**Background**
A builder of robot cells for laboratories and light service work wants its six-axis arms to use tools, handles and containers made for people. It needs a five-finger electric right hand, about the size of a man's, that goes on the arm's existing quick coupling. It expects to fit 200 a year.

**Goals**
- Take hold of bars, handles, balls and small parts. Each finger closes on its own, the thumb bends and swings across, the fingers spread and the palm cups.
- With the palm flat and the thumb open, all four fingers close fully wherever the thumb is swung.
- Carry 0.85 kg.
- Hold a small part between the thumb tip and the index or middle fingertip with 2 N, without a time limit.
- Bring any digit from fully open to fully closed in 2 s.
- With the power off, a person can pull the four fingers open by hand.
- A push of 25 N from outside on any fingertip's pad does no damage.

**Constraints**
- At most 275 mm from the coupling face to the longest fingertip, palm at most 100 mm wide, mass at most 1.5 kg. Nothing may sit behind the coupling face.
- The coupling takes a round face 53 mm across, with six M3 threads on a 44 mm circle, a 4 mm locating hole at 21 mm radius midway between two of them, and six rim notches 7.5 mm wide and 1.5 mm deep, in line with the threads. Its spring contacts press within a 24 mm circle at the centre.
- These contacts bring 24 V DC, 3.5 A at most (84 W), and RS-485. The cell's stop button cuts the 24 V.
- Dry indoor use, IP20.
- Build cost at most 6,000 euros at this volume.

**Design reasoning**

**What the hand has to hold**

The payload is 0.85 × 9.81 = 8.3 N. In a hook grip that is about 2 N a finger, which is easy. The harder cases are the 2 N pinch at the end of a long finger, the payload lying sideways on the open thumb, and the 25 N push, which short levers inside the finger multiply many times.

A hand that does all the brief asks has 20 joints: three in each finger, four in the thumb, three for spreading and one that folds the palm. Gear motors with encoders are the dearest things I buy, so the cost limit rules out one for each joint. I settle on nine. Each finger has one, the first joints of index and middle have one each for precise pinching, and one each goes to spreading, thumb bending and thumb swing. Links tie the rest: every tip follows its middle segment, and the first joints of the ring finger, little finger and thumb follow the joint beyond.

**Where nine motors go**

Nothing may sit behind the coupling, so a forearm full of motors and tendons is out. With all the motors in the palm, each pull would have to pass a first joint that bends and a knuckle that spreads, and bending one joint would move the next. So each finger carries its own motor, 10 mm across and 32 mm long, in a first segment of 45 mm. The thumb's is 12 × 35.5 mm in 48.5 mm. Three 13 mm motors stand in the palm and a 16 mm one in the wrist.

The finger motor gives 0.92 mN m × 36 × 0.81 = 27 N mm. A straight finger whose tip follows needs about 100 N mm for each newton at the fingertip, so geared straight to the joint it would press with 0.3 N. A spur pair and a 3 mm lead screw beside the motor give another 35 turns to one of the joint. With 40% left after friction, that is 0.38 N m on average, or nearly 4 N at the tip of index and middle finger. The index and middle base drives reach 0.56 N m on average. At full bend their lever shortens from 7.6 to about 3.1 mm and leaves 0.27 N m, or 2.5 N at 107.5 mm. That is the weakest place in the pinch.

**A screw that yields and one that doesn't**

The fingers must open by hand without power. A lead of 1 mm on a pitch diameter near 2.3 mm has a slope of 0.14, and a load drives it back while thread friction stays below about 0.11. Hence the ground 420 stainless screws with nickel and PTFE plating, and grease. The foot is only 1 mm across, so that a hand can close the finger too. I count on 0.08.

The thumb needs force more than it needs to yield. Its base, middle and tip joints move together, so 1 N at the tip costs about 245 N mm. With a 1 mm lead it would press 2.1 N on average and 1.9 N near full bend, which is too little. A 0.5 mm lead gives 0.77 N m, or 3.1 N on average and about 2.8 N at the worst place. Its slope of 0.06 also locks it. The motor opens it again with its full current.

**Taking the 25 N push**

In the middle of a straight index finger's pad, 17 mm beyond the tip joint, 25 N works on about 70 mm, as the tip follows, against an effective lever of 5 mm: 350 N in the screw. In ring and little finger the tied base joint brings this to about 600 N, and in the thumb to about 700 N. That is too much for the thrust bearings, rated 350 N in a finger and 590 N in the thumb. So one or two disc springs sit behind each bearing, and at about 250 N (thumb 400 N) a land on the gear seats on the housing and takes the rest. The base screws of index and middle finger get the most, 25 × 94 / 3.1, or about 750 N, at full bend. Their core of about 2.2 mm² then sees 340 MPa, which hardened 420 steel bears, as it yields above 1,000 MPa. Push rods and links are spring-hard stainless strip on hardened pins. The two base rods are phosphor bronze: 750 N puts about 200 MPa in the sides of their eyes, where bending is still to be worked out.

**Thumb swing and palm fold from one motor**

The palm should fold round a ball, yet stay flat while the thumb swings. A tenth motor would do it, at the price of a motor and the room for it. Instead, the thumb's crank also carries a Geneva pin and a locking disc. Through the whole swing, 57 degrees out to 22 across, the disc keeps the fork under ring and little finger flat. When the crank turns on, the pin enters the fork's slot and folds it up to 57 degrees, while the thumb comes back to meet the fingers.

The crank turns on a post of the heel, so the gearhead's shaft brings only torque. The payload on the open thumb asks about 0.72 N m of the gearhead, by my estimate; a reinforced one bears 0.9 N m lasting. Held by the motor, it gives way at 1.2 × 1.3 × 450 / 0.656 = 1,070 N mm.

For spreading, a crosshead on the third palm screw lifts three links to tails on the knuckle yokes. Ring and little finger hang on a saddle that slides along the fold shaft, so folding leaves the spread alone.

**Making 200 a year**

Dies for more than a dozen different structural pieces would not pay at 200 a year, so frame and segments are milled from 7075 aluminium and the shells from 6061. This asks for bores that share a direction and pockets with cutter radii. Steel segments would weigh nearly three times as much, and the motors alone take 208 g of the allowance. Links are laser-cut with reamed eyes. Nuts and bushes are phosphor bronze. Pads, sleeves and fingertip caps are NBR, nearly all from simple moulds. The thumb cover and lead clips are printed in PA12, which needs no tool.

The motor plate under the palm drives is hardened spring steel, because the feet of three screws run on it. The wrist flange is polished 303 stainless, as the coupling clamps it again and again. Motors, ball bearings, disc springs, most dowels, screws and connectors are catalogue parts.

**Leads, assembly and service**

IP20 lets the joints stay open, so there are no bellows to bend. A rubber grommet grips each digit's lead close to its base joint, and a loop behind the frame takes up a finger's movement. All leads plug into one controller on the spine.

Each digit is built as a unit: motor, screw, nut, links, then the outer segments. Heel, wrist motor and flange go together first, then crank, swivel and fork, then the gear bar with its three drives, and the spine. Fingers, controller, palm shell and thumb follow, and the back shell closes the hand. It comes off by three screws. The digits' dowel pins slip into their seats and are held by retaining compound, so they push out for repair.

**Check against the brief**

- Grips: to be tested on real objects. All the movements are there, though the palm folds only while the thumb stands across it. Empty, with fingers spread and palm folded, the fingers meet each other or the shell's edge, and the current limit ends the move.
- Fingers close at any swing of the open thumb, palm flat: met; the disc holds the fork through the whole swing, and the open thumb lies below the closed fingers, under 70 mm from the coupling face against their 95 or more.
- Payload 0.85 kg: to be tested for holding under power; a hook grip asks only 2 N of each finger. Missed for holding it once the stop button cuts the supply, and for lifting it sideways on the open thumb, as the swing motor gives 0.46 N m at its limit. Before release, the swing drive must give 0.9 N m, a quarter above my estimate, with a gearhead that bears the higher load at which it then gives way, 0.9 / 0.656² = 2.1 N m with four stages; both may need more room in the wrist.
- Pinch 2 N: to be tested, with the drag that the finger screws still need; without it I calculate 2.5 N at the worst place, with friction at 0.08. That takes no more than rated current, but for a grip without a time limit the motors' heat in the closed hand must be calculated.
- Closing in 2 s: met, running free. The thumb is slowest, 56 / 41 = 1.4 s.
- Opening by hand: to be tested, as it hangs on plating and grease. The price is that no finger has a brake, so a load may slip out when the stop button cuts the supply. That could hurt someone, so before release each of the six finger screws needs a friction drag that holds the payload and still slips under a person's pull, and the new swing drive a brake that does the same. At full bend, 2.1 N on a pad puts 2.1 × 94 / 3.1 = 64 N in a base screw, which turns it back with about 3.3 N mm at a thread friction of 0.08. Above 6 N mm, a fifth of what the motor gives that screw, the pinch falls below 2 N. A drag that stays between the two, and a place for it, have to be worked out. Behind the finger and palm motors there is no room for brakes. The model doesn't have these changes yet: it still has the weaker swing motor and its gearhead, with no brake, and finger screws without drags.
- Push of 25 N: to be tested.
- Length: met as drawn, 142 + 45 + 32 + 30.5 = 249.5 of 275 mm; the new swing drive and its brake may add 25 mm at most. Palm width: met, 90 of 100 mm. Mass: met as drawn, 1.3 of 1.5 kg; the stronger swing drive, its brake and the drags may add 0.2 kg at most.
- Coupling: met, with the pattern as given, and nothing behind the face; the lowest screw heads end 0.3 mm inside it. Not shown for the contacts: these two heads stand within the 24 mm circle, so the buyer must say where the contacts press and how far they reach.
- Supply: met; all motors at their limits draw about 1.5 of 3.5 A, or 36 W. RS-485 has its place in the same cable, but the controller's circuit isn't drawn yet.
- IP20: to be tested.
- Cost: not costed. Nine motors instead of twenty, no casting dies and catalogue parts serve it. Every piece, with the new drive, brake and drags, has to be priced against the 6,000 euros before release.

Three weak spots remain. I expect about 2 mm of play at the tips of thumb, index and middle finger. Only 0.4 mm of wall stands between bearing seat and motor bore in each first segment. Grip force is read from motor current, which friction blurs. None is settled: the play has to be checked against the smallest part, the wall against the 25 N push, and the current against measured force.

design.py (build123d, millimetres) builds the pieces and their assembly, and ends with product, the parts list, where each made piece names the folder of its shop programs. Its other words: bodies: what moves as one, the first standing still; joins: how the copies of a body hold; joints: a tree, each at 0 in the pose drawn; stops: copies that meet at the end of a range; loops: pins that close a linkage; couples: gears, screws, belts and cables; followers: pushed along until they touch; springs: their two ends; cables: drawn only; order: each copy with the way it comes from, and how far; show: about six seconds of the product at work; stands: false if it is held, hung or bolted down; mounted: what a wall, door or bench holds; pushed: stays until it is moved on; yearly: how many are made in a year; spec: the ratings, loads, sizes and flows of such a product; drives: what moves each axis; tools: tool points with their payload; tolerances: datums, sizes and fits that matter, by piece. Part 1 of 3:

FILE: design.py
"""Five-finger electric hand, right: 20 joints, 9 motors, in a silver shell on a slim wrist flange.

Z runs along the hand, x toward the thumb, y toward the back. A finger segment has its origin on the joint that
carries it, and bends toward -y. Places in a plane are complex numbers: y + z j in a finger, x + y j in plan,
x + z j from the front.
"""

import cmath
import functools
import math
from bisect import bisect
from collections import defaultdict, namedtuple
from itertools import accumulate
from types import SimpleNamespace as Sizes

from build123d import *


def polar(radius, degrees):
    return cmath.rect(radius, math.radians(degrees))


def bearing_of(place):
    return math.degrees(cmath.phase(place))


def meet(p, r, q, s, near):
    """The place at r from p and s from q that lies nearest to near."""
    span = abs(q - p)
    run = (r * r - s * s + span * span) / (2 * span)
    rise = math.sqrt(r * r - run * run)
    return min((p + (q - p) / span * complex(run, side * rise) for side in (1, -1)), key=lambda w: abs(w - near))


def below(place, across, length):
    """The lower end of a link that hangs from place to the upright line at across."""
    return complex(across, place.imag - math.sqrt(length**2 - (place.real - across) ** 2))


# ---------------------------------------------------------------- fits and standard sizes
PLAY, RUN, PRESS, GLUE = 0.1, 0.04, 0.02, 0.03  # beside a moving face; on a running diameter; on a pressed one; on a bonded one
LEAD_IN, EYE_LEAD_IN = 0.2, 0.15
PIN, STOUT_PIN, AXLE, SHAFT = 2, 2.5, 3, 4  # light and heavily loaded link pins, joint pins, fold and swivel shafts
OVERSIZE = 0.01  # of a shoulder pin's shank, as no reamer is under 2
# The m6 dowels slip into their seats, and a retaining compound of medium strength is wicked in: thin eyes stay unstrained, and a pin pushes out for repair
BOND = 0.02
SEAT, TIGHT_SEAT = {d: d + BOND for d in (PIN, STOUT_PIN, AXLE, SHAFT)}, {d: d - PRESS for d in (AXLE, SHAFT)}  # tight: where a pin stands free in a thick piece
EYE_BORE, DOWEL_SLIP = {d: d + 0.03 for d in SEAT}, 2.05
EYE = {PIN: 1.8, STOUT_PIN: 2.05, AXLE: 2.2, SHAFT: 2.9}  # a link's radius round each pin
COARSE = {1.6: 0.35, 2: 0.4, 2.5: 0.45, 3: 0.5, 4: 0.7}
CLEAR = {1.6: 1.8, 2: 2.2, 2.5: 2.7, 3: 3.4}
SUNK_HEAD = {1.6: 3.6, 2: 4.48, 2.5: 5.6}  # the full cones of ISO 7046 and ISO 10642
SUNK_RIM = {1.6: 3}  # an ISO 7046 head is this wide
# Disc springs behind each thrust bearing take up its screw's end play, and yield to a load from outside until a land on the gear has crossed its gap and seats on the housing
SPRING_BORE, PRELOAD = 3.2, 0.02
# F3-6M, 350 N static, for the 180 N of a finger and the 225 N of a palm drive; its land seats at 250 N
THRUST_BEARING = Sizes(bore=3, d=6, high=3.5, washer=1, springs=2, thick=0.3, cone=0.15, gap=0.1)
# F3-8M, 590 N static, for the thumb's 270 N; its land seats at 400 N
LARGE_THRUST_BEARING = Sizes(bore=3, d=8, high=3.5, washer=1, springs=1, thick=0.5, cone=0.2, gap=0.15)
for bearing in (THRUST_BEARING, LARGE_THRUST_BEARING):
    bearing.stack = bearing.high + bearing.springs * bearing.thick + bearing.cone - PRELOAD
SEAT_PLAY = 0.05  # round a thrust bearing, which centres itself on its balls
SCREW_BUSH = Sizes(bore=3.02, seat=THRUST_BEARING.d + SEAT_PLAY, long=1.3)  # faced at assembly to give the springs their PRELOAD
# A base rod's eyes are swaged over hardened balls, which are bonded on their pins. The upper ball tilts 26 degrees, for the 25 of a spread and bent finger, and its necks fill the fork
BALL_JOINT = Sizes(seat=5, play=0.03, bore=2.56, wide=4, neck=3.2, eye=3.4, lip=0.5)
# Joints that only rock, and stand under load, have bronze bushes; these, the screws and all eyes get PTFE grease
BUSH = Sizes(d=4.5, long=3, flange=5.3, rim=1.2)
SHAFT_BUSH = Sizes(d=6, long=3, flange=8, rim=0.6)
FOLD_BUSH = Sizes(flange=6.8, rim=4.9)  # the fork stands on it
LINK_THICK, THIN_LINK = 2, 1.2
SHOULDER_PIN = Sizes(shank=2.8, journal=THIN_LINK + 2 * PLAY, head=3.3, high=0.5)  # pressed home on its shoulder, it leaves the link free

# ---------------------------------------------------------------- drives
MODULE, GEAR_WIDE, BACKLASH, GEAR_GAP = 0.4, 2.5, 0.04, 0.4
PINION_BORE, SHAFT_FLAT = 2, {2: 0.3, 4: 0.8}
# Hardened, from the thrust bearing's outer face. The flanks are cut under size for a plating of nickel with PTFE, and crests and journal ground to one shank, over which bearing and bush pass
SCREW = Sizes(d=3, shank=2.95, under=0.1, collar=4, plain=5.8, long=17, foot=GEAR_GAP + GEAR_WIDE + 0.2)
THRUST_PIN = Sizes(d=AXLE, flat=0.5)  # under a digit's screw, whose ground sole runs on its flat in opening; flat: from its axis
STOUT_THRUST_PIN = Sizes(d=SHAFT, flat=1)  # the thumb's spans a wider collar, and its screw doesn't give way to a knock on the nail
NUT = Sizes(pin=14.4, finger=5, palm=8, thread=(11.8, 13))
# Short coreless motors, as the room asks. d, can: across gearhead and motor. long: gearhead, motor and encoder. torque: mN m at the rated amps, which the controller limits to boost times that. rpm: running free
FINGER_MOTOR = Sizes(d=10, can=10, long=32, head=12.8, shaft=2, out=2.9, boss=0, circle=0, screws=(), rpm=13000, ratio=36, stages=2, torque=0.92, volts=12, amps=0.11, boost=2)
PALM_MOTOR = Sizes(d=13, can=13, long=39, head=15.5, shaft=2, out=4.7, boss=5, circle=9.5, screws=(90, 270), rpm=12500, ratio=21, stages=2, torque=2, volts=24, amps=0.115, boost=2)
THUMB_MOTOR = Sizes(d=12, can=12, long=35.5, head=13.5, shaft=2, out=2.9, boss=0, circle=0, screws=(), rpm=12000, ratio=21, stages=2, torque=1.8, volts=24, amps=0.1, boost=2)
# The opposition has a reinforced gearhead, for 0.9 N m lasting and 1.25 short: the payload on the open thumb asks 0.72 of it, and the motor gives way at 1.07
SWING_MOTOR = Sizes(d=16, can=14, long=39, head=23, shaft=4, out=10.2, boss=5, circle=13, screws=(45, 135, 225, 315), rpm=12000, ratio=450, stages=4, torque=1.2, volts=24, amps=0.07, boost=1.3, bears=(0.9, 1.25))
ENCODER_LONG = 3
SHROUD, DATUM, SHOULDER = 5.4, 8.5, 38.5  # a first segment's underside; its motor's and bearing's face; the foot of its tongue
LEAD_GROOVE, MOTOR_SET_Z = 3.6, 10.4  # along the motor's bore, so that the motor goes in and out with lead and plug on; its set screw
# A grommet, bonded round the lead at the groove's mouth, grips it and walls it off from the pinion. off: from the motor. Its seat goes on behind it, for the lead's bend
GROMMET = Sizes(d=3, long=4, bore=1.2, mouth=1.8, waist=(0.4, 3.6), slit=0.3, off=0.05, seat=6.5)
GREASE_SLOT = Sizes(wide=7.3, z=(9.2, 11), floor=-7.4)

# ---------------------------------------------------------------- fingers and thumb
# Sections are (width, front, back, corner radius, and that at the back if it differs). rest: the outer joints' angles in the open hand.
# keeper, keeper_y: the thrust pin, and where it lies. groove: where the lead runs, as an angle round the motor.
# sole: across the screw's foot; a small one rubs so little that a hand can close the finger.
# Screw, pins and links bear 30 N on a pad, which they multiply about 10 times.
FINGER = Sizes(
    length=(45, 32, 30.5), span=(56, 76, 80), rest=(0, 0), motor=FINGER_MOTOR, bearing=THRUST_BEARING, motor_y=3.6, teeth=21, lead=1, sole=1, sides=(1,), keeper=THRUST_PIN, keeper_y=-4.2, groove=159,
    lever=polar(6, 147), lever_pin=AXLE, push_rod=12, anchor_r=8.3, side_link=47, lug=polar(5, 42), tip_lever_r=4.7, coupler=32,
    half=5.6, collar=(17, -10.4, 10.4, 5), collar_top=13, barrel=(15, -9.4, 9.4, 6, 5), slope=29, hub=3.5, lug_r=2,
    collar2=(17, -9, 9, 5), floor2=5.6, hood2=(7.3, -1), sleeve2=(6.5, 23.6), barrel2=(15, -7.6, 8, 6), bore2=11, half2=4.5, crown=4.3,
    tip_r=8.25, tip_y=-0.5, floor3=4.6, hood3=(4.6, -1), cap=(6.5, 27), nail_y=4, core=(11, -5, 22.5))
THUMB = Sizes(
    length=(48.5, 38, 35), span=(56, 56, 81), rest=(-15, -36), motor=THUMB_MOTOR, bearing=LARGE_THRUST_BEARING, motor_y=4, teeth=26, lead=0.5, sole=2.4, sides=(1, -1), keeper=STOUT_THRUST_PIN, keeper_y=-6.4, groove=55,
    lever=polar(7, 170), lever_pin=SHAFT, push_rod=15.5, anchor_r=7.3, side_link=50.3, lug=polar(6.3, 37), tip_lever_r=4.5, coupler=36.5,
    half=7.7, collar=(22, -13, 12.5, 6), collar_top=33, barrel=(15.4, -13, 12.5, 5), slope=33, hub=4.5, lug_r=2.3,
    collar2=(22, -10.5, 10.5, 4.5, 6), floor2=7.6, hood2=None, sleeve2=(11.5, 30.5), barrel2=(20, -9.5, 9.5, 8), bore2=13, half2=5.6, crown=6,
    tip_r=9.25, tip_y=0, floor3=6.3, hood3=(6.3, 2.2), cap=(8.5, 33.5), nail_y=0, core=(12, -5.5, 28))
# A spring in each middle segment stands on arms of the coupler, and so holds rod, nut and screw on one flank, against the digit's weight too: 10 to 5 N in a finger, 24 to 15 N in the thumb.
# set: its length with the outer joint bent by square_at, where the arms lie square and centred
FINGER.spring = Sizes(d=8.4, wire=0.7, coils=6, free=20.5, set=9.5, square_at=9)
THUMB.spring = Sizes(d=10, wire=0.9, coils=6, free=28, set=14.2, square_at=20)
SPRING_GUIDE, SPRING_ARMS = Sizes(play=0.4, deep=3), Sizes(tip=1, root=2.4, pilot=1)
COUPLER_WAY = Sizes(d=3.2, y=-4.8)  # for the coupler's eye, as the middle segment goes on
for digit in (FINGER, THUMB):
    digit.screw_y = digit.motor_y - MODULE * digit.teeth
    digit.keeper_at = complex(digit.keeper_y, DATUM - SCREW.foot - digit.keeper.flat)
    digit.groove_at = digit.motor_y * 1j + polar(digit.motor.d / 2 - PLAY, digit.groove)
    digit.grommet_at = digit.motor_y * 1j + polar((digit.motor.d + GROMMET.d) / 2 + GROMMET.off, digit.groove)
    open_lever = digit.length[0] * 1j + digit.lever * polar(1, digit.rest[0])
    digit.anchor = meet(0, digit.anchor_r, open_lever, digit.side_link, digit.anchor_r)
    open_lug = digit.lug * polar(1, -digit.rest[0]) - digit.length[1] * 1j
    digit.tip_lever = meet(0, digit.tip_lever_r, open_lug, digit.coupler, -digit.tip_lever_r) * polar(1, -digit.rest[1])
SKIN, SLEEVE_TOP = 1, SHOULDER - 0.3  # rubber sleeves
MIDDLE_SLEEVE, BEVEL = (17, -9, 9, 7), Sizes(long=3.5, deep=0.5)  # a bevel at both ends of a middle sleeve's front
THUMB_SLEEVE = Sizes(section=(23.6, -12, 11.3, 6, 9), lip=7, lip_y=-8.5, lean=0.4, round=1.2)  # its lip covers the collar's front
THUMB_PAD = Sizes(wide=10, z=(9, THUMB.slope), thick=1.5)
HUB, CHEEK, END_WALL = 4.1, 4.6, 1.2
ROD_SLOT, TIP_SLOT = 5.2, 3
LINK_CHANNEL = (HUB - 0.1 - 5j, 15 - 5j, 15 + 9j, 7.8 + 11j, -0.3 + SHOULDER * 1j, -6.8 + SHOULDER * 1j, -5.2 + 26j, -2.6 + 14j, 2.9 + 0j)  # for a side link
CRANK, BASE_SPAN, BASE_ROD, BASE_Y = polar(7.7, 172), 64, 14.5, -7  # base drives of index and middle finger
COVER = Sizes(half=14, back=14.5, front=-7, corner=10, wall=1.3, shoulder=47.8, blend=3, top=52.4, hood=(13, 9.7, 8), slot=12.4, ends_at=50)  # hood: half width, back and corner at the top
COVER_SCREWS = [(place, side * THUMB.collar[0] / 2) for place in (-3.5 + 9j, 6.3 + 27j) for side in (1, -1)]  # in the sides: place, and the seat's x
COVER_GRIP = 1.5  # under a screw's head

FINGER_PITCH = 18.5
KNUCKLES = {"index": 1.5 * FINGER_PITCH + 142j, "middle": 0.5 * FINGER_PITCH + 142j, "ring": -0.5 * FINGER_PITCH + 136.5j, "little": -1.5 * FINGER_PITCH + 127j}
POSE = {"index": (63, 18), "middle": (60, 18), "ring": (0, 0), "little": (0, 0), "thumb": (47, 47)}  # base and outer joint, from open
# Ring and little finger are drawn shut by a bright spring at the front of the knuckle, 6 N open and 2.5 N shut, which holds their side links on one flank.
# long: from the crank's pin to the top of the lug that it is hooked into, on the gear bar and on the fork
KNUCKLE_SPRING = Sizes(d=4, wire=0.5, coils=28, free=20, long=30.5, lug_y={"ring": -11, "little": -3.7})
SPRING_LUG, SPRING_PIN = Sizes(wide=4, thick=1.6, hole=1.5, drop=1.6), Sizes(long=16, neck=1.7, groove=1.5)
SPRING_LUGS = {name: below(KNUCKLES[name].imag * 1j + CRANK, y, KNUCKLE_SPRING.long) for name, y in KNUCKLE_SPRING.lug_y.items()}
SPREAD = {"index": -17.5, "ring": 17.5, "little": 33.2}
THUMB_OPEN = 83  # first segment from upright

# ---------------------------------------------------------------- knuckles and spread
SPINE_Y = (11, 14.5)
PIVOT = Sizes(d=8, seat=10, flange=14, rim=0.5, cap=13, cap_thick=2, lobe=7.5, play=0.03)  # the bush is reamed again once it is pressed in
TAIL = Sizes(pin=3.7 - 10.5j, y=(5, 8.3), end=-12.5, root=-7.3)
SPREAD_LINKS = {"index": (38.4, 22), "ring": (-19.9, 22), "little": (-23.9, 13)}  # lower pin's x, length
TAIL_PINS = {name: KNUCKLES[name] + (TAIL.pin if SPREAD.get(name, 0) > 0 else -TAIL.pin.conjugate()) for name in KNUCKLES}
SPREAD_PINS = {name: below(TAIL_PINS[name], *link) for name, link in SPREAD_LINKS.items()}
CROSSHEAD = Sizes(z=(104, 109, 115), front=0.2, eye=4.2, step=-7.5, guide=25 + 4.2j, guide_top=118)  # it lies on the gear bar when the fingers are together
SADDLE = Sizes(z=(101.2, 111.8), x=(-26.4, -14.5), web=4.6, lug=4.3, tube=6, shoulder=106.3, key=-19.5 + 104.5j, key_long=10)  # the key slides in the fork, and turns the saddle with it
SLIDE = 0.03  # on the guides of crosshead and saddle
SPREAD_LIFT = (below(KNUCKLES["index"] + (TAIL_PINS["index"] - KNUCKLES["index"]) * polar(1, SPREAD["index"]), *SPREAD_LINKS["index"]) - SPREAD_PINS["index"]).imag

# ---------------------------------------------------------------- palm frame
FOLD, SWIVEL = -FINGER_PITCH + 0j, 20 - 17j  # upright axes in plan
THUMB_OUT, THUMB_Z, SWING = 21, 48, (-22, 57)  # thumb's base joint from the swivel; its swing inward and outward over the flat palm
SWING_ARM, SWING_LINK = polar(10.5, 36), 26.7
CRANK_ARM = meet(0, 7, SWIVEL + SWING_ARM, SWING_LINK, polar(7, 30))
POST = Sizes(d=7, top=52, hub=4.6)  # on the heel: the crank turns on it, and the gearhead's shaft brings only torque
# A Geneva drive folds the fork. Its disc locks the fork flat through the thumb's whole swing. Only when the crank turns on from there, over the link's dead centre,
# does its pin enter the slot, and the thumb comes back to meet the folding fingers
GENEVA = Sizes(r=12.5, boss=2.4, lock=9.6, horn=22, z=(52.4, 55.9), fold=57)
GENEVA_ENTRY = 180 + math.degrees(math.acos(GENEVA.r / abs(FOLD)))
CRANK_IN, CRANK_OUT = (bearing_of(meet(0, abs(CRANK_ARM), SWIVEL + SWING_ARM * polar(1, swing), SWING_LINK, SWIVEL * 1j) / CRANK_ARM) for swing in SWING)
CRANK_PIN = polar(GENEVA.r, GENEVA_ENTRY - CRANK_IN)
HEEL = Sizes(foot=48.9, foot_top=27, top=47.4, round=12.5, back=15, ear=5.7, boss=6, boss_foot=37.5, roof=2, spigot=21, spigot_foot=11, room=7.5 - 7j)
EARS = Sizes(foot=33.2, top=53.2, arm=49.9, r=4.2, half=5.6, web=6.5)
FORK = Sizes(half=4.5, web=76, stem=(-27, -15), neck=-14.2, set_screw=68, lug=7, dip=-19.5 + 133.7j)
BAR = Sizes(foot=86, face=97.4, ear_top=100.7, datum=100.5, top=104, boss=106.7, tower=129.5, tower_y=(-12.5, -1.5), ear=6.3, plate=2, front=-18, lugs=(-12, 14), lug_y=-20.3, lug_z=100.6, side_lug=42.9 - 4.2j, root=3.1)
PALM_DRIVES = {name: (complex(KNUCKLES[name].real, BASE_Y), -1) for name in ("index", "middle")} | {"spread": (1.7 + 3.2j, 1)}  # screw; side of its motor
PALM_MOTORS = {name: screw + side * MODULE * FINGER.teeth for name, (screw, side) in PALM_DRIVES.items()}
PLATE_SCREWS, PLATE_PINS = (-7 - 13.5j, 10.1 - 15j, 28.5 - 15j, 20 + 4.5j), (-5.2 + 0.2j, 29.5 + 0.6j)
HEEL_SCREWS, HEEL_PINS = [complex(x, z) for x in (-11.3, 11.3) for z in (31, 43.5)], (-11.3 + 37.2j, 11.3 + 37.2j)
BAR_SCREWS, BAR_PINS = (-8.7 + 89.5j, -8.7 + 100.6j, 30.5 + 89.5j, 30.5 + 100.6j), (-8.7 + 95j, 30.5 + 95j)
LOCK_PIN = TAIL_PINS["middle"]
LEAD_SLOT = FINGER_PITCH + 137j  # the foot of the slot between the spine's lobes, for the index finger's lead
BOARD = Sizes(y=15.3, thick=1, outline=(-26 + 54j, 28 + 54j, 28 + 118j, 118j, 97j, -26 + 97j), screws=(-22.5 + 57.5j, 24.5 + 57.5j, -7 + 80j, 24.5 + 107j))
BACK_POST = Sizes(at=15 + 127.5j, d=7, y=20.4)
# Sockets on the controller: width, body before and behind the footprint's origin, height, and the origin's distance from the board's edge
MOTOR_SOCKET = Sizes(wide=8, mouth=2.6, rear=1.7, high=2.9, inset=3.3)  # JST SH, 6 ways
SUPPLY_SOCKET = Sizes(wide=9.8, mouth=3.3, rear=2.8, high=2, inset=3.9)  # Molex Pico-Lock, 4 ways
PLUG_HEAD = 2
# Where each lead meets the board's edge, and the way it leaves
SOCKETS = {"supply": (1 + 54j, -1j), "opposition": (-11.5 + 54j, -1j), "thumb": (13.5 + 54j, -1j), "index base": (28 + 65.5j, 1), "spread": (28 + 76j, 1), "middle base": (28 + 86.5j, 1),
           "index": (22.5 + 118j, 1j), "middle": (6 + 118j, 1j), "ring": (-7.5 + 97j, 1j), "little": (-19 + 97j, 1j)}
LEAD = 1.4
# A clip behind the plug of each lead that moves; ring and little finger share one. Places count from the lead's socket
CLIP = Sizes(screw=3.6 - 4.2j, slot=6.2, pinch=1.1, post=3.4, eye=2.2, foot=0.8, seat=2, high=4.8)
CLIP_SCREWS = {name: SOCKETS[name][0] + SOCKETS[name][1] * CLIP.screw for name in ("thumb", "index", "middle", "ring")}
BEHIND = BOARD.y + BOARD.thick + MOTOR_SOCKET.high / 2  # the leads' level at the plugs

# ---------------------------------------------------------------- wrist
FLANGE = Sizes(d=53, high=10, neck=37, top=18, recess=24.4, recess_deep=3.2, ledge=6.2, way=14, screws=29, notch=(7.5, 1.5, 7.5), set_screw=14.2)
COUPLING = Sizes(circle=44, locate=polar(21, 0))  # six M3 and the 4 mm locating hole
# The contact board lies on its rim and on two bosses, where it has no copper; the steel stands off from all the rest, and from the solder eyes
CONTACT = Sizes(d=24, thick=1.6, screws=[polar(9, a) for a in (0, 180)], rim=11.1, boss=1.9, relief=1, eyes=7j, eye_room=8.6)
LEAD_WAY = Sizes(d=5, y=9.6, z=35)

# ---------------------------------------------------------------- shell
# z, half width, depth in front, depth behind, fullness in front and behind (2: an ellipse), front wall
SHELL = [(21.5, 27, 27, 27, 2, 2, 2.45), (26, 27, 27, 27, 2, 2, 2.45), (31, 27.9, 26.9, 26.8, 2.05, 2.1, 2.5), (36, 29.3, 26.7, 26.4, 2.15, 2.3, 2.6),
         (45, 33, 26.2, 25.6, 2.4, 2.8, 2.9), (55, 37.8, 25.6, 25, 2.7, 3.4, 3), (65, 41.3, 25, 24.6, 3, 3.7, 3), (75, 43.4, 24.4, 24.3, 3.2, 3.8, 3),
         (88, 44.7, 23.8, 23.9, 3.4, 3.9, 3), (100, 45, 23.2, 23.5, 3.6, 4.1, 3), (115, 44.5, 22.3, 23, 4, 4.4, 2.6), (127, 43.5, 21.5, 22.6, 4.4, 4.8, 2.1),
         (140, 41.7, 20.6, 22.3, 4.6, 5, 2), (156, 39.5, 19.4, 22, 4.6, 5, 2)]
WALL, SEAM = 2.45, 0.1
PAD_SUNK, PAD_PROUD, PAD_GAP, PAD_GLUE = 0.8, 0.4, 0.4, 0.05
PAD = [(14.5, 125.3), (-1.4, 124.4), (-13.1, 122.3), (-21.9, 118.8), (-29, 113.5), (-33.7, 105.3), (-36.3, 93.6), (-36.6, 81.8), (-35.2, 70.1), (-31.7, 58.9), (-26.6, 50.3),
       (-19, 46.9), (-12.2, 49.5), (-9.6, 56.6), (-8.2, 70.1), (-4.9, 80.1), (2.1, 88.3), (13.3, 93.3), (24, 96.5), (31, 104), (31.3, 116), (25.5, 123.6)]
# Outlines are corners or discs (place, radius), anticlockwise; a negative radius is hollow.
# The horn beside the little finger is the back shell's, so that the finger closes in front of it when it is spread
PALM_EDGE = [(-50 + 133.4j, 0), (-33.5 + 131j, 6.8), (-28.8 + 133.2j, 8.6), (-16.8 + 126j, -5), (-11 + 139.6j, 8.8), (2.5 + 126j, -10), (16 + 116.7j, -20), (31 + 141.5j, 6.2), (37.7 + 144j, 0), (50 + 144j, 0), (50 + 170j, 0), (-50 + 170j, 0)]
BACK_EDGE = [(-50 + 143j, 0), (12 + 4j, -150), (50 + 150j, 0), (50 + 170j, 0), (-50 + 170j, 0)]
THUMB_WINDOW = [(13 + 44.3j, 12.3), (42 + 32j, 0), (42 + 56j, 0), (30 + 62j, 6), (20 + 62j, 6), (9 + 61.5j, -3), (2.7 + 56.5j, 2)]
WINDOW_Y = -4
WINDOW_ARCH = [(13 + 44.3j, 13.5), (13 + 56.5j, 13.5)]  # sunk as deep as the pad
SIDE_NOTCH = Sizes(y=(-13.5, 10.9), little=119.5, index=141.5)  # room for the spreading fingers
WRIST_SCREWS, WRIST_Z = (35, 145, 215, 325), 24.6
WRIST_RING = Sizes(d=2 * SHELL[0][1], foot=52.6, top=SHELL[0][0] - SEAM, land=0.6)


# ================================================================ features
Drilling = namedtuple("Drilling", "kind at way d deep pitch", defaults=[None])
X, Y, Z = Vector(1, 0, 0), Vector(0, 1, 0), Vector(0, 0, 1)


def yz(place, x=0):
    return Vector(x, place.real, place.imag)


def xz(place, y=0):
    return Vector(place.real, y, place.imag)


def xy(place, z=0):
    return Vector(place.real, place.imag, z)


def outline(*discs):
    """A face bounded by a belt round the discs."""
    discs = [(complex(c), r) for c, r in discs]
    runs = []
    for (a, ra), (b, rb) in zip(discs, discs[1:] + discs[:1]):
        out = (b - a) / abs(b - a) * cmath.rect(1, -math.acos(round((ra - rb) / abs(b - a), 12)))
        runs.append((a + ra * out, b + rb * out))
    edges = []
    for (centre, r), (_, start), (end, onward) in zip(discs, runs[-1:] + runs, runs):
        if r and abs(end - start) > 1e-6:
            sweep = cmath.phase((end - centre) / (start - centre)) % math.copysign(math.tau, r)
            edges.append(Edge.make_three_point_arc(xy(start), xy(centre + (start - centre) * cmath.rect(1, sweep / 2)), xy(end)))
        if abs(onward - end) > 1e-6:
            edges.append(Edge.make_line(xy(end), xy(onward)))
    return Face(Wire(edges))


def polygon(*corners):
    return outline(*((c, 0) for c in corners))


def oblong(u0, u1, v0, v1, r=0, r_top=None):
    top = r if r_top is None else r_top
    discs = [(complex(u0 + r, v0 + r), r), (complex(u1 - r, v0 + r), r), (complex(u1 - top, v1 - top), top), (complex(u0 + top, v1 - top), top)]
    return outline(*(d for k, d in enumerate(discs) if abs(d[0] - discs[k - 1][0]) > 1e-6))


def disc(centre, r):
    return Face(Wire.make_circle(r, Plane(xy(complex(centre)))))


def cross_section(wide, front, back, r, r_back=None, grown=0):
    return oblong(-wide / 2 - grown, wide / 2 + grown, front - grown, back + grown, r + grown, (r_back or r) + grown)


def along_x(face, start, end, mode=Mode.ADD):
    extrude(Plane.YZ.offset(min(start, end)) * face, abs(end - start), dir=X, mode=mode)


def along_y(face, start, end, mode=Mode.ADD):
    extrude(Plane.XZ.offset(-start) * face, end - start, dir=Y, mode=mode)


def along_z(face, start, end, mode=Mode.ADD):
    extrude(Plane.XY.offset(start) * face, end - start, dir=Z, mode=mode)


def turned(*corners, mode=Mode.ADD):
    """Revolves the corners (diameter, z) about Z."""
    corners = [complex(d / 2, z) for d, z in corners]
    revolve(Plane.XZ * polygon(*(c for k, c in enumerate(corners) if abs(c - corners[k - 1]) > 1e-6)), Axis.Z, mode=mode)


def pitch_of(hole):
    return hole.pitch or COARSE[hole.d]


def drill(holes):
    """Cuts drilled, countersunk, tapped, reamed, flat-bottomed and milled holes."""
    point = math.tan(math.radians(20)) / 2
    for hole in holes:
        d, deep = hole.d, hole.deep
        if hole.kind == "sink":
            steps = [(SUNK_HEAD[d] + 2, -1), (SUNK_HEAD[d], 0), (CLEAR[d], (SUNK_HEAD[d] - CLEAR[d]) / 2), (CLEAR[d], deep), (0, deep)]
        elif hole.kind == "tap":
            core, end = d - pitch_of(hole), deep + 2 * pitch_of(hole)
            steps = [(d, -0.5), (d, deep), (core, deep), (core, end), (0, end + core * point)]
        elif hole.kind == "ream":
            steps = [(d + 2 * LEAD_IN, -0.5), (d + 2 * LEAD_IN, 0), (d, LEAD_IN), (d, deep + 0.5), (0, deep + 0.5 + d * point)]
        elif hole.kind == "seat":
            steps = [(d + 2 * LEAD_IN, -0.5), (d + 2 * LEAD_IN, 0), (d, LEAD_IN), (d, deep), (0, deep)]
        else:
            steps = [(d, -0.5), (d, deep), (0, deep + d * point * (hole.kind == "drill"))]
        profile = Plane.XZ * polygon(complex(0, steps[0][1]), *(complex(size / 2, z) for size, z in steps))
        cutter = Solid.revolve(profile, 360, Axis.Z)
        add(Plane(hole.at, z_dir=hole.way).location * cutter, mode=Mode.SUBTRACT)


# ================================================================ fingers and thumb
def first_holes(S):
    wide, back, end, stack = S.collar[0], S.collar[2], DATUM + S.motor.long, S.bearing.stack + SCREW_BUSH.long
    seats = {S.bearing.d + SEAT_PLAY: S.bearing.stack} | {SCREW_BUSH.seat: stack}
    holes = [Drilling("flat", xy(S.groove_at, SHROUD), Z, LEAD_GROOVE, end - SHROUD), Drilling("milled", xy(S.grommet_at, SHROUD), Z, GROMMET.d, GROMMET.seat),
             Drilling("seat", yz(S.motor_y + SHROUD * 1j), Z, S.motor.d, end - SHROUD),
             Drilling("tap", Vector(0, back, MOTOR_SET_Z), -Y, 2, back - S.motor_y - S.motor.d / 2 + 0.9),
             Drilling("flat", yz(S.screw_y + SHROUD * 1j), Z, round(MODULE * (S.teeth + 2) + 0.4, 1), DATUM - SHROUD),
             *(Drilling("seat", yz(S.screw_y + DATUM * 1j), Z, d, deep) for d, deep in seats.items()),
             Drilling("ream", yz(S.screw_y + (DATUM + stack) * 1j), Z, NUT.finger, SHOULDER + 1 - DATUM - stack),
             Drilling("ream", yz(0j, wide / 2), -X, SEAT[AXLE], wide), Drilling("ream", yz(S.keeper_at, wide / 2), -X, SEAT[S.keeper.d], wide),
             Drilling("ream", yz(S.length[0] * 1j, S.half), -X, BUSH.d, 2 * S.half),
             Drilling("ream", yz(S.length[0] * 1j + S.lug, S.half), -X, SEAT[PIN], 2 * S.half)]
    if S is FINGER:
        return holes + [Drilling("ream", yz(CRANK, wide / 2), -X, SEAT[STOUT_PIN], wide)]
    return holes + [Drilling("tap", yz(c, x), -X * math.copysign(1, x), 1.6, 3.1) for c, x in COVER_SCREWS]


def first_segment(S, drilled):
    joint, end = S.length[0] * 1j, DATUM + S.motor.long
    wide, front, back, _ = S.collar
    neck = complex(-S.hub - 1.5, SHOULDER + 2.4)
    crank = [(CRANK, CRANK.real - front)] if S is FINGER else [(complex(front, SHROUD), 0)]
    waist = [(complex(back + 1, end), 0), (complex(back, end + END_WALL), 0), (S.hood2[0] - 0.3 + joint - 2j, 0)] if S.hood2 else [(complex(back + 1, end - 2.5), 0), (complex(back - 1.5, end + END_WALL), 0)]
    with BuildPart() as segment:
        along_z(cross_section(*S.collar), -HUB, S.collar_top)
        along_z(cross_section(*S.barrel), S.collar_top, S.length[0] + 8)
        along_x(outline(*crank, (0, HUB), (HUB + SHROUD * 1j, 0), (complex(back + 1, SHROUD), 0), *waist, (joint + S.lug, S.lug_r), (joint, S.hub), (neck, -2),
                        (complex(front, S.slope), 0), (complex(front - 1, S.slope - 2), 0), (complex(front - 1, SHROUD + 1), 0)), -wide, wide, Mode.INTERSECT)
        along_x(disc(linkage(S, S.span[1]).lever, S.lever_pin / 2 + 0.3), -wide, wide, Mode.SUBTRACT)  # for the lever's pin, which homes on it
        along_z(oblong(-S.half - PLAY, S.half + PLAY, -20, 20), -HUB, SHROUD, Mode.SUBTRACT)  # fork
        for side in (1, -1):
            along_x(oblong(-15, 15, SHOULDER - 0.6, S.length[0] + 9), side * S.half, side * wide, Mode.SUBTRACT)  # the tongue's flank
            if side in S.sides:
                along_x(polygon(*LINK_CHANNEL), side * S.half, side * wide, Mode.SUBTRACT)
        for y, floor in ((S.motor_y - S.motor.d / 2 - 0.6, SHOULDER), (1.3, end)):  # for the push rod, in front of the motor and over it
            along_z(oblong(-ROD_SLOT / 2, ROD_SLOT / 2, -20, y, 0, 1.6), floor + END_WALL, S.length[0] + 9, Mode.SUBTRACT)
        along_z(oblong(-LINK_THICK / 2 - PLAY, LINK_THICK / 2 + PLAY, 0, 20), S.length[0] + 0.3, S.length[0] + 9, Mode.SUBTRACT)
        if S is FINGER:
            along_y(oblong(-GREASE_SLOT.wide / 2, GREASE_SLOT.wide / 2, *GREASE_SLOT.z, 0.8), front - 1, GREASE_SLOT.floor, Mode.SUBTRACT)
        if drilled:
            drill(first_holes(S))
    return segment.part


def fork_gap(half, hood):
    return oblong(-half, half, -20, hood[0] if hood else 20, 0, 1.6)


def fork_side(front, back, floor, hood, lever, pin):
    """The lower edge of a fork's cheeks, from front to back."""
    return [(complex(front - 1, floor), 0), (complex(front, floor - 1.3), 0), *[(lever, pin / 2 + 1.3)] * (lever.imag < 2), (0, CHEEK), (complex(back + 1, hood[1] if hood else floor), 0)] + [(complex(back + 1, floor + 1), 0)]


def second_holes(S):
    wide, joint = S.collar2[0], S.length[1] * 1j
    deep = S.sleeve2[1] - S.floor2 - END_WALL
    return [Drilling("flat", yz(COUPLER_WAY.y + S.floor2 * 1j), Z, COUPLER_WAY.d, deep + END_WALL + 0.5), Drilling("flat", yz(S.floor2 * 1j), Z, S.bore2, deep - SPRING_GUIDE.deep),
            Drilling("flat", yz(S.floor2 * 1j), Z, round(S.spring.d + SPRING_GUIDE.play, 1), deep),
            Drilling("ream", yz(0j, wide / 2), -X, SEAT[AXLE], wide), Drilling("ream", yz(S.lever, wide / 2), -X, SEAT[S.lever_pin], wide),
            Drilling("ream", yz(joint, S.half2), -X, BUSH.d, 2 * S.half2)]


def second_segment(S, drilled):
    joint, shoulder = S.length[1] * 1j, S.sleeve2[1] * 1j
    wide, front, back, *_ = S.collar2
    rear = joint - (4.6 if S is FINGER else 6.5) * 1j
    with BuildPart() as segment:
        along_z(cross_section(*S.collar2), -CHEEK, S.sleeve2[0])
        along_z(cross_section(*S.barrel2), S.sleeve2[0], S.length[1] + S.crown)
        along_x(outline(*fork_side(front, back, S.floor2, S.hood2, S.lever, S.lever_pin), (back + 1 + rear - 0.5j, 0), (rear + S.crown + 2 + 2.2j, -2), (joint + polar(S.crown - 3.5, -5), 3.5), (joint + polar(S.crown - 3.5, 60), 3.5), (joint, 3.4),
                        (joint - 3.3 - 3.9j, -1.6), (shoulder - 5.5, 0), (shoulder + front - 1, 0)), -wide, wide, Mode.INTERSECT)
        along_z(fork_gap(S.half + BUSH.rim + PLAY, S.hood2), -CHEEK, S.floor2, Mode.SUBTRACT)
        for side in (1, -1):  # the tongue's flanks
            along_x(polygon(shoulder - 15, shoulder - 2.5, joint - 5.2j + 1.5, joint - 5.2j + 15, joint + 15 + 9j, joint - 15 + 9j), side * S.half2, side * wide, Mode.SUBTRACT)
        along_z(oblong(-TIP_SLOT / 2 - 0.05, TIP_SLOT / 2 + 0.05, -20, 2.2, 0, TIP_SLOT / 2 + 0.05), S.sleeve2[1], S.length[1] + 9, Mode.SUBTRACT)
        along_z(oblong(-TIP_SLOT / 2 - 0.05, TIP_SLOT / 2 + 0.05, -6.2, 2.2, TIP_SLOT / 2 + 0.05), S.sleeve2[1] - END_WALL, S.length[1], Mode.SUBTRACT)
        if drilled:
            drill(second_holes(S))
    return segment.part


def tip_holes(S):
    return [Drilling("ream", yz(0j, S.tip_r), -X, SEAT[AXLE], 2 * S.tip_r), Drilling("ream", yz(S.tip_lever, S.tip_r), -X, SEAT[PIN], 2 * S.tip_r)]


def dome(S, top, r, mode=Mode.ADD):
    """A round-ended rod on the tip's collar."""
    profile = outline((complex(0, S.cap[0]), 0), (complex(r, S.cap[0]), 0), (complex(0, top - r), r), (complex(-r, top - r), 0), (complex(-r, S.cap[0]), 0))
    half = profile & Face.make_rect(r + 1, 200, Plane(((r + 1) / 2, 0, 0)))
    revolve(Plane.XZ.offset(-S.tip_y) * half.faces()[0], Axis((0, S.tip_y, 0), Z), mode=mode)


def core_section(S):
    return oblong(-S.core[0] / 2, S.core[0] / 2, S.core[1], S.nail_y + 1, 4, 0)


def tip_segment(S, drilled):
    r, front, back = S.tip_r, S.tip_y - S.tip_r, S.tip_y + S.tip_r
    with BuildPart() as segment:
        dome(S, S.length[2] + r - math.sqrt(r * r - (S.nail_y - S.tip_y) ** 2), r)  # nail
        along_z(oblong(-20, 20, -20, S.nail_y), 0, 40, Mode.SUBTRACT)
        along_z(core_section(S), S.cap[0], S.core[2])
        along_z(oblong(-r, r, front, back, 5, r), -CHEEK, S.cap[0])
        along_x(outline(*fork_side(front, back, S.floor3, S.hood3, S.tip_lever, PIN), (back + 1 + 40j, 0), (front - 1 + 40j, 0)), -2 * r, 2 * r, Mode.INTERSECT)
        along_z(fork_gap(S.half2 + BUSH.rim + PLAY, S.hood3), -CHEEK, S.floor3, Mode.SUBTRACT)
        along_z(fork_gap(S.half2 + BUSH.rim + PLAY, None), -CHEEK, S.hood3[1], Mode.SUBTRACT)
        if drilled:
            drill(tip_holes(S))
    return segment.part


def tip_cap(S):
    with BuildPart() as cap:
        dome(S, S.cap[1], S.tip_r)
        along_z(oblong(-20, 20, S.nail_y, 20), 0, 40, Mode.SUBTRACT)
        along_z(core_section(S), 0, S.core[2], Mode.SUBTRACT)
    return cap.part


def make_finger_first_segment(drilled=True):
    return first_segment(FINGER, drilled)


def make_finger_middle_segment(drilled=True):
    return second_segment(FINGER, drilled)


def make_fingertip(drilled=True):
    return tip_segment(FINGER, drilled)


def make_thumb_first_segment(drilled=True):
    return first_segment(THUMB, drilled)


def make_thumb_middle_segment(drilled=True):
    return second_segment(THUMB, drilled)


def make_thumb_tip(drilled=True):
    return tip_segment(THUMB, drilled)


def make_fingertip_cap():
    return tip_cap(FINGER)


def make_thumb_cap():
    return tip_cap(THUMB)


def make_finger_middle_sleeve():
    front = MIDDLE_SLEEVE[1]
    with BuildPart() as sleeve:
        along_z(cross_section(*MIDDLE_SLEEVE), *FINGER.sleeve2)
        along_z(cross_section(*FINGER.barrel2), *FINGER.sleeve2, Mode.SUBTRACT)
        for end, inward in zip(FINGER.sleeve2, (1, -1)):
            along_x(polygon(complex(front + BEVEL.deep, end), complex(front - BEVEL.deep, end + 2 * inward * BEVEL.long), complex(front - BEVEL.deep, end)), -20, 20, Mode.SUBTRACT)
    return sleeve.part


def behind_lip():
    foot, lip, y = THUMB.sleeve2[0], THUMB_SLEEVE.lip, THUMB_SLEEVE.lip_y
    return polygon(complex(y - THUMB_SLEEVE.lean, lip), complex(40, lip), complex(40, foot), complex(y, foot))


def make_thumb_sleeve():
    foot, top = THUMB.sleeve2
    with BuildPart() as sleeve:
        along_z(cross_section(*THUMB_SLEEVE.section), THUMB_SLEEVE.lip, top)
        fillet(sleeve.faces().sort_by(Axis.Z)[-1].edges(), THUMB_SLEEVE.round)
        along_x(behind_lip(), -20, 20, Mode.SUBTRACT)
        along_z(cross_section(*THUMB.collar2), THUMB_SLEEVE.lip, foot, Mode.SUBTRACT)
        along_z(cross_section(*THUMB.barrel2), foot, top, Mode.SUBTRACT)
    return sleeve.part


def thumb_pad_outline():
    return oblong(-THUMB_PAD.wide / 2, THUMB_PAD.wide / 2, *THUMB_PAD.z, 2)


def make_thumb_pad():
    with BuildPart() as pad:
        along_z(thumb_pad_outline(), 0, THUMB_PAD.thick)
    return pad.part


def sleeve_slope():
    front, start = FINGER.collar[1], FINGER.slope - 0.5
    return polygon(complex(front - 1, start), complex(front + 0.4, start), complex(-4, SLEEVE_TOP), complex(front - 1, SLEEVE_TOP))


def make_finger_first_sleeve():
    with BuildPart() as sleeve:
        along_z(cross_section(*FINGER.barrel, grown=SKIN), FINGER.collar_top, SLEEVE_TOP)
        along_z(cross_section(*FINGER.barrel), FINGER.collar_top, SLEEVE_TOP, Mode.SUBTRACT)
        along_x(sleeve_slope(), -20, 20, Mode.SUBTRACT)
    return sleeve.part


def cover_body(inset, mode):
    half, back, r = COVER.half - inset, COVER.back - inset, COVER.corner - inset
    hood_half, hood_back, hood_r = (size - inset for size in COVER.hood)
    section, shoulder = oblong(-half, half, -COVER.back, back, 0, r), COVER.shoulder - inset / 2
    along_z(section, 0, shoulder, mode)
    loft([Pos(0, 0, shoulder) * section, Pos(0, 0, COVER.top) * oblong(-hood_half, hood_half, -COVER.back, hood_back, 0, hood_r)], ruled=True, mode=mode)
    revolve(oblong(-half, half, 0, back, 0, r), Axis((0, 0, 0), -X), 180, mode=mode)


def make_thumb_cover():
    joint, cheek = THUMB.length[0] * 1j, THUMB.half + BUSH.rim - 0.3
    with BuildPart() as cover:
        cover_body(0, Mode.ADD)
        fillet([edge for edge in cover.edges().filter_by_position(Axis.Z, COVER.shoulder - PLAY, COVER.shoulder + PLAY) if edge.center().Y > PLAY - COVER.back], COVER.blend)
        cover_body(COVER.wall, Mode.SUBTRACT)
        along_z(oblong(-20, 20, -20, COVER.front), -20, 60, Mode.SUBTRACT)
        along_x(polygon(0j, -20 + 0j, -20 - 25j, polar(30, COVER.ends_at - 90)), -COVER.slot / 2, COVER.slot / 2, Mode.SUBTRACT)  # way for the swivel
        for side in (1, -1):  # the middle segment's cheeks stand in the hood
            along_x(polygon(joint - 20 - 22j, joint + 6.3 - 1.5j, joint + 14 + 4.5j, joint - 20 + 4.5j), side * cheek, side * 20, Mode.SUBTRACT)
        for place, seat in COVER_SCREWS:
            side, deep = math.copysign(1, seat), COVER.half - abs(seat)
            along_x(disc(place, 2.7), seat, side * (COVER.half - 1.2))
            drill([Drilling("flat", yz(place, side * COVER.half), -side * X, *hole) for hole in ((2, deep), (3.7, deep - COVER_GRIP))])
    return cover.part


YOKE_BACK = SPINE_Y[0] - PIVOT.rim - PIVOT.play
YOKE_END = SPINE_Y[1] + PIVOT.rim + PIVOT.play
YOKE_HOLES = [Drilling("ream", yz(0j, FINGER.half - BUSH.rim), -X, BUSH.d, 2 * FINGER.half),
              Drilling("ream", yz(FINGER.anchor, FINGER.half), -X, PIN, 2 * FINGER.half), Drilling("tap", Vector(0, YOKE_END, 0), -Y, 2.5, 5),
              *(Drilling("ream", xz(place, TAIL.y[1]), -Y, SEAT[PIN], TAIL.y[1] - TAIL.y[0]) for place in (TAIL.pin, -TAIL.pin.conjugate()))]


def make_knuckle_yoke(drilled=True):
    half, top = FINGER.half, SHROUD - 0.3
    with BuildPart() as yoke:
        along_x(outline((0, HUB), (TAIL.y[0] - 2 - 6.3j, -2), (complex(TAIL.y[0], TAIL.end), 0), (complex(TAIL.y[1], TAIL.end), 0), (complex(TAIL.y[1], TAIL.root), 0),
                        (complex(YOKE_BACK, TAIL.root), 0), (complex(YOKE_BACK, top), 0), (complex(5, top), 0)), -half, half)
        along_y(oblong(-half, half, TAIL.end, 10, 1.9, 0), -10, 20, Mode.INTERSECT)
        for side in (1, -1):  # seats of the bushes' flanges
            along_x(oblong(-10, 4.5, -20, 10), side * (half - BUSH.rim), side * 10, Mode.SUBTRACT)
        along_x(oblong(-10, YOKE_BACK - END_WALL, TAIL.root, 10, 2), BUSH.rim - half, -10, Mode.SUBTRACT)  # room for the motor's lead
        along_y(disc(0, (PIVOT.d - RUN) / 2), YOKE_BACK, YOKE_END)
        chamfer(yoke.faces().sort_by(Axis.Y)[-1].edges(), LEAD_IN)
        if drilled:
            drill(YOKE_HOLES)
    return yoke.part


THUMB_AXIS = complex(-THUMB_OUT, THUMB_Z)
THUMB_ANCHOR = THUMB_AXIS - (THUMB.anchor * polar(1, -THUMB_OPEN)).conjugate()
SWIVEL_HOLES = [Drilling("ream", yz(THUMB_AXIS, THUMB.half - BUSH.rim), -X, BUSH.d, 2 * THUMB.half),
                Drilling("ream", yz(THUMB_ANCHOR, THUMB.half), -X, PIN, 2 * THUMB.half),
                Drilling("ream", Vector(0, 0, EARS.top), -Z, SEAT[SHAFT], EARS.top - EARS.foot), Drilling("ream", xy(SWING_ARM, EARS.top), -Z, PIN, EARS.top - EARS.arm)]


def make_thumb_swivel(drilled=True):
    rim = SHAFT_BUSH.rim + PLAY
    with BuildPart() as swivel:
        along_z(outline((complex(-EARS.half, -THUMB_OUT - 9), 0), (complex(EARS.half, -THUMB_OUT - 9), 0), (complex(EARS.half, -EARS.web), 0), (0, EARS.r), (complex(-EARS.half, -EARS.web), 0)), EARS.foot, EARS.top)
        along_z(oblong(-THUMB.half, THUMB.half, -THUMB_OUT - 9, -THUMB_OUT + 4.6), EARS.foot, EARS.top)
        along_x(outline((THUMB_ANCHOR, 2), (THUMB_AXIS + 5 - 7.5j, 0), (complex(-EARS.web - 2.5, EARS.foot), 0), (complex(10, EARS.foot), 0), (complex(10, EARS.top), 0), (complex(-EARS.web - 4, EARS.top), 0), (THUMB_AXIS, HUB)), -10, 10, Mode.INTERSECT)
        along_x(oblong(-EARS.web, 20, HEEL.boss_foot - rim, HEEL.top + rim), -10, 10, Mode.SUBTRACT)
        for side in (1, -1):  # seats of the bushes' flanges
            along_x(disc(THUMB_AXIS, 4.8), side * (THUMB.half - BUSH.rim), side * 10, Mode.SUBTRACT)
        along_z(outline((0, EARS.r), (SWING_ARM, 2.3)), EARS.arm, EARS.top)
        if drilled:
            drill(SWIVEL_HOLES)
    return swivel.part


# ================================================================ linkages
def linkage(S, outer):
    """With the outer joint bent so far from open: the tied base joint's and the tip's bend, the nut's pin, and the side link's anchor."""
    lever = S.length[0] * 1j + S.lever * polar(1, S.rest[0] + outer)
    anchor = meet(0, S.anchor_r, lever, S.side_link, S.anchor_r)
    tip = meet(0, S.tip_lever_r, S.lug * polar(1, -S.rest[0] - outer) - S.length[1] * 1j, S.coupler, -S.tip_lever_r)
    return Sizes(base=bearing_of(S.anchor / anchor), tip=bearing_of(tip / S.tip_lever) - S.rest[1], lever=lever, anchor=anchor, nut=below(lever, S.screw_y, S.push_rod))


def coupler_ends(S, outer):
    """The lug's pin and the tip's, in the middle segment."""
    return S.lug * polar(1, -S.rest[0] - outer), S.length[1] * 1j + S.tip_lever * polar(1, S.rest[1] + linkage(S, outer).tip)


def spring_floor(S):
    return (S.sleeve2[1] - END_WALL) * 1j


def spring_seat(S):
    """On the coupler, which lies along x: the middle of the spring's seat, and the way that it faces."""
    lug, pin = coupler_ends(S, S.spring.square_at)
    way = (pin - lug) / S.coupler
    return (spring_floor(S) - S.spring.set * 1j - lug) / way, 1j / way


def spring_ends(S, outer):
    """In the middle segment. Where the spring leans, it stands on the edges of its ends."""
    (lug, pin), (seat, faces), top = coupler_ends(S, outer), spring_seat(S), spring_floor(S)
    way = (pin - lug) / S.coupler
    foot = lug + seat * way
    axis = (top - foot) / abs(top - foot)
    lift, drop = (S.spring.d / 2 * abs(math.tan(cmath.phase(axis / normal))) for normal in (faces * way, 1j))
    return foot + lift * axis, top - drop * axis


def opposition(crank):
    """The thumb's swing and the fork's fold with the crank turned so far."""
    arm = meet(SWIVEL, abs(SWING_ARM), CRANK_ARM * polar(1, crank), SWING_LINK, SWIVEL + SWING_ARM * polar(1, sum(SWING) / 2))
    return bearing_of((arm - SWIVEL) / SWING_ARM), bearing_of((CRANK_PIN * polar(1, min(crank, CRANK_IN)) - FOLD) / FORK_SLOT)


# ================================================================ drive parts
def gear_outline(teeth):
    pitch = MODULE * teeth / 2
    base, root, tip = pitch * math.cos(math.radians(20)), pitch - 1.25 * MODULE, pitch + MODULE
    involute = lambda r: math.tan(math.acos(min(base / r, 1))) - math.acos(min(base / r, 1))
    flank = lambda r, side, k: xy(cmath.rect(r, k * math.tau / teeth + side * ((math.pi * MODULE / 2 - BACKLASH) / (2 * pitch) + involute(pitch) - involute(r))))
    edges = []
    for k in range(teeth):
        edges += [Edge.make_line(flank(root, -1, k), flank(base, -1, k)), Edge.make_three_point_arc(flank(base, -1, k), flank(pitch, -1, k), flank(tip, -1, k)),
                  Edge.make_line(flank(tip, -1, k), flank(tip, 1, k)), Edge.make_three_point_arc(flank(tip, 1, k), flank(pitch, 1, k), flank(base, 1, k)),
                  Edge.make_line(flank(base, 1, k), flank(root, 1, k)), Edge.make_line(flank(root, 1, k), flank(root, -1, k + 1))]
    return Face(Wire(edges))

def d_bore(shaft, way=1):
    """Fits a gear motor's shaft, whose flat faces that way."""
    r = (shaft + GLUE) / 2
    edge = math.degrees(math.acos(1 - SHAFT_FLAT[shaft] / r))
    start, middle, end = (xy(way * polar(r, a)) for a in (edge, 180, -edge))
    return Face(Wire([Edge.make_three_point_arc(start, middle, end), Edge.make_line(end, start)]))


def pinion(teeth):
    with BuildPart() as wheel:
        along_z(gear_outline(teeth), 0, GEAR_WIDE)
        along_z(d_bore(PINION_BORE), 0, GEAR_WIDE, Mode.SUBTRACT)
    return wheel.part


def make_motor_pinion():
    return pinion(FINGER.teeth)


def make_thumb_pinion():
    return pinion(THUMB.teeth)


def screw_profile(S, blank):
    """A lead screw on a gear blank of that diameter, with the sole under the gear and the land on it."""
    end, land = -GEAR_GAP - GEAR_WIDE, MODULE * (S.teeth - 2.5) - PLAY
    return [(0, -SCREW.foot), (S.sole, -SCREW.foot), (S.sole, end), (blank, end), (blank, -GEAR_GAP), (land, -GEAR_GAP), (land, -S.bearing.gap), (SCREW.collar, -S.bearing.gap),
            (SCREW.collar, 0), (SCREW.shank, 0), (SCREW.shank, SCREW.long - 0.5), (SCREW.shank - 1, SCREW.long), (0, SCREW.long)]


def lead_screw(S):
    with BuildPart() as screw:
        turned(*screw_profile(S, SCREW.collar))
        along_z(gear_outline(S.teeth), -GEAR_GAP - GEAR_WIDE, -GEAR_GAP)
    return screw.part


def make_lead_screw():
    return lead_screw(FINGER)


def make_thumb_lead_screw():
    return lead_screw(THUMB)


def pin_profile(d, long):
    return [(0, -long / 2), (d - 0.3, -long / 2), (d, 0.3 - long / 2), (d, long / 2 - 0.2), (d - 0.3, long / 2), (0, long / 2)]


def thrust_pin(S, stock=0):
    """Its flat faces +x. stock: what is left for grinding."""
    long = S.collar[0]
    with BuildPart() as pin:
        turned(*pin_profile(S.keeper.d + 2 * stock, long))
        along_z(oblong(S.keeper.flat + stock, 5, -5, 5), -long, long, Mode.SUBTRACT)
    return pin.part


def make_thrust_pin():
    return thrust_pin(FINGER)


def make_thumb_thrust_pin():
    return thrust_pin(THUMB)


def nut_profile(d, head):
    d, top = d - RUN, NUT.pin + head
    return [(0, 0), (d - 0.6, 0), (d, 0.3), (d, top - 0.3), (d - 0.6, top), (0, top)]


def nut_holes(d, lead):
    return [Drilling("tap", Vector(0, 0, 0), Z, SCREW.d, NUT.thread[d == NUT.palm], lead), Drilling("ream", Vector(d / 2, 0, NUT.pin), -X, SEAT[STOUT_PIN if d == NUT.palm else PIN], d)]


NUTS = {"finger": (NUT.finger, 2.1, LINK_THICK, EYE[PIN], FINGER.lead), "thumb": (NUT.finger, 2.1, LINK_THICK, EYE[PIN], THUMB.lead), "base": (NUT.palm, 2.6, BALL_JOINT.wide, BALL_JOINT.eye, FINGER.lead)}


def nut(d, head, slot, eye, lead, drilled):
    with BuildPart() as body:
        turned(*nut_profile(d, head))
        along_z(oblong(-(slot + PLAY) / 2, (slot + PLAY) / 2, -d, d), NUT.pin - eye - 0.3, NUT.pin + head, Mode.SUBTRACT)
        if drilled:
            drill(nut_holes(d, lead))
    return body.part


def make_drive_nut(drilled=True):
    return nut(*NUTS["finger"], drilled)


def make_thumb_nut(drilled=True):
    return nut(*NUTS["thumb"], drilled)


def make_base_nut(drilled=True):
    return nut(*NUTS["base"], drilled)


# eyes: radius and bore at each end. bow: the centre and radius of what a bowed link passes round. belly: the width at its middle. arms: the digit whose spring stands on it
Link = namedtuple("Link", "long thick wide eyes bow belly arms", defaults=[None] * 3)
NECK_R, BELLY_R = 2, 60


def eyes_for(*pins):
    return [(EYE[pin], EYE_BORE[pin]) for pin in pins]


LINKS = {"push_rod": Link(FINGER.push_rod, LINK_THICK, 2.2, eyes_for(PIN, FINGER.lever_pin)), "thumb_push_rod": Link(THUMB.push_rod, LINK_THICK, 2.2, eyes_for(PIN, THUMB.lever_pin)),
         "finger_coupler": Link(FINGER.coupler, LINK_THICK, 2.2, eyes_for(PIN, PIN), arms=FINGER), "thumb_coupler": Link(THUMB.coupler, LINK_THICK, 2.2, eyes_for(PIN, PIN), arms=THUMB),
         # With 30 N on the pad, a finger's side link bears 370 N and buckles at 550; the thumb's two bear 245 N each and buckle at 480
         "side_link": Link(FINGER.side_link, THIN_LINK, 2.2, eyes_for(STOUT_PIN, FINGER.lever_pin), belly=5.2), "thumb_side_link": Link(THUMB.side_link, THIN_LINK, 3.1, eyes_for(STOUT_PIN, THUMB.lever_pin), belly=5),
         "spread_link": Link(SPREAD_LINKS["ring"][1], THIN_LINK, 2.2, eyes_for(STOUT_PIN, PIN)),
         "short_spread_link": Link(SPREAD_LINKS["little"][1], THIN_LINK, 2.6, eyes_for(STOUT_PIN, PIN), (7 + 1.5j, EYE[STOUT_PIN] + 0.3)),
         "swing_link": Link(SWING_LINK, THIN_LINK, 3.6, eyes_for(STOUT_PIN, STOUT_PIN), (6.5 - 2.7j, POST.hub + 0.3))}
BALL_ROD = Link(BASE_ROD, LINK_THICK, 3, [(BALL_JOINT.eye, BALL_JOINT.seat)] * 2)


def spring_arms(S):
    """A shoulder on each side of the coupler, and a pilot that enters the spring."""
    (seat, faces), reach = spring_seat(S), S.spring.d / 2 + 0.2
    pilot = reach - S.spring.wire - 0.7
    half = [complex(1, -SPRING_ARMS.root), complex(reach, -SPRING_ARMS.tip), reach, pilot, complex(pilot - 0.3, SPRING_ARMS.pilot)]
    return polygon(*(seat + corner * faces / 1j for corner in (*half, *(-c.conjugate() for c in reversed(half)))))


def link_outline(L):
    (first, _), (second, _) = L.eyes
    if L.bow:
        centre, r = L.bow
        near, far = (-r, r + L.wide) if centre.imag < 0 else (r + L.wide, -r)
        return outline((0, first), (centre, near), (L.long, second), (centre, far))
    rise = L.wide / 2 + NECK_R
    start, end = math.sqrt((first + NECK_R) ** 2 - rise**2), L.long - math.sqrt((second + NECK_R) ** 2 - rise**2)
    belly = [(complex(L.long / 2, L.belly - L.wide / 2 - BELLY_R), BELLY_R)] if L.belly else []  # in front, away from the joint's bush
    bar = outline((0, first), (complex(start, -rise), -NECK_R), (complex(end, -rise), -NECK_R), (L.long, second), (complex(end, rise), -NECK_R), *belly, (complex(start, rise), -NECK_R))
    return (bar + spring_arms(L.arms)).faces()[0] if L.arms else bar


def link(L):
    with BuildPart() as bar:
        along_z(link_outline(L), -L.thick / 2, L.thick / 2)
        for x, (_, bore) in zip((0, L.long), L.eyes):
            with Locations((x, 0, L.thick / 2)):
                CounterSinkHole(bore / 2, bore / 2 + EYE_LEAD_IN, counter_sink_angle=90)
    return bar.part


def make_push_rod():
    return link(LINKS["push_rod"])


def make_finger_coupler():
    return link(LINKS["finger_coupler"])


def make_side_link():
    return link(LINKS["side_link"])


def make_thumb_push_rod():
    return link(LINKS["thumb_push_rod"])


def make_thumb_coupler():
    return link(LINKS["thumb_coupler"])


def make_thumb_side_link():
    return link(LINKS["thumb_side_link"])


def make_base_rod(swaged=True):
    """Before it is swaged, each seat is open on top, inside a lip of the metal that then closes over the ball."""
    half, r = BALL_ROD.thick / 2, BALL_JOINT.seat / 2
    lip = half**3 / 3 / ((r + BALL_JOINT.lip) ** 2 - r * r)
    with BuildPart() as rod:
        along_z(link_outline(BALL_ROD), -half, half)
        for x in () if swaged else (0, BALL_ROD.long):
            along_z(disc(x, r + BALL_JOINT.lip), half, half + lip)
            along_z(disc(x, r), 0, half + lip, Mode.SUBTRACT)
        with Locations((0, 0, 0), (BALL_ROD.long, 0, 0)):
            Sphere(r, mode=Mode.SUBTRACT)
    return rod.part


BALL_D, NECKED_LONG = BALL_JOINT.seat - BALL_JOINT.play, 2 * FINGER.half + PLAY


def joint_ball(long):
    with BuildPart() as ball:
        Sphere(BALL_D / 2)
        Box(BALL_D + 1, BALL_D + 1, long, mode=Mode.INTERSECT)
        if long > BALL_D:
            Cylinder(BALL_JOINT.neck / 2, long)
        Hole(BALL_JOINT.bore / 2)
    return ball.part


def make_lower_ball():
    return joint_ball(BALL_JOINT.wide)


def make_upper_ball():
    return joint_ball(NECKED_LONG)


def coil(spring, long):
    with BuildPart() as tube:
        turned((spring.d - 2 * spring.wire, 0), (spring.d, 0), (spring.d, long), (spring.d - 2 * spring.wire, long))
    return tube.part


def fitted_length(S, outer):
    foot, top = spring_ends(S, outer)
    return abs(top - foot)


COILS = {"finger_spring": (FINGER.spring, fitted_length(FINGER, POSE["ring"][1])), "bent_finger_spring": (FINGER.spring, fitted_length(FINGER, POSE["index"][1])),
         "thumb_spring": (THUMB.spring, fitted_length(THUMB, POSE["thumb"][1])), "knuckle_spring": (KNUCKLE_SPRING, KNUCKLE_SPRING.long - STOUT_PIN / 2 - PLAY)}


def make_finger_spring():
    return coil(*COILS["finger_spring"])


def make_bent_finger_spring():
    return coil(*COILS["bent_finger_spring"])


def make_thumb_spring():
    return coil(*COILS["thumb_spring"])


def make_knuckle_spring():
    return coil(*COILS["knuckle_spring"])


GROMMET_HOLLOW = [(GROMMET.mouth, 0), *((GROMMET.bore, z) for z in GROMMET.waist), (GROMMET.mouth, GROMMET.long)]


def grommet_slit():
    return oblong(0, GROMMET.d, -GROMMET.slit / 2, GROMMET.slit / 2)


def make_lead_grommet():
    """Its slit faces +x, away from the pinion."""
    with BuildPart() as grommet:
        turned((GROMMET.d - GLUE, 0), (GROMMET.d - GLUE, GROMMET.long), *reversed(GROMMET_HOLLOW))
        along_z(grommet_slit(), 0, GROMMET.long, Mode.SUBTRACT)
    return grommet.part
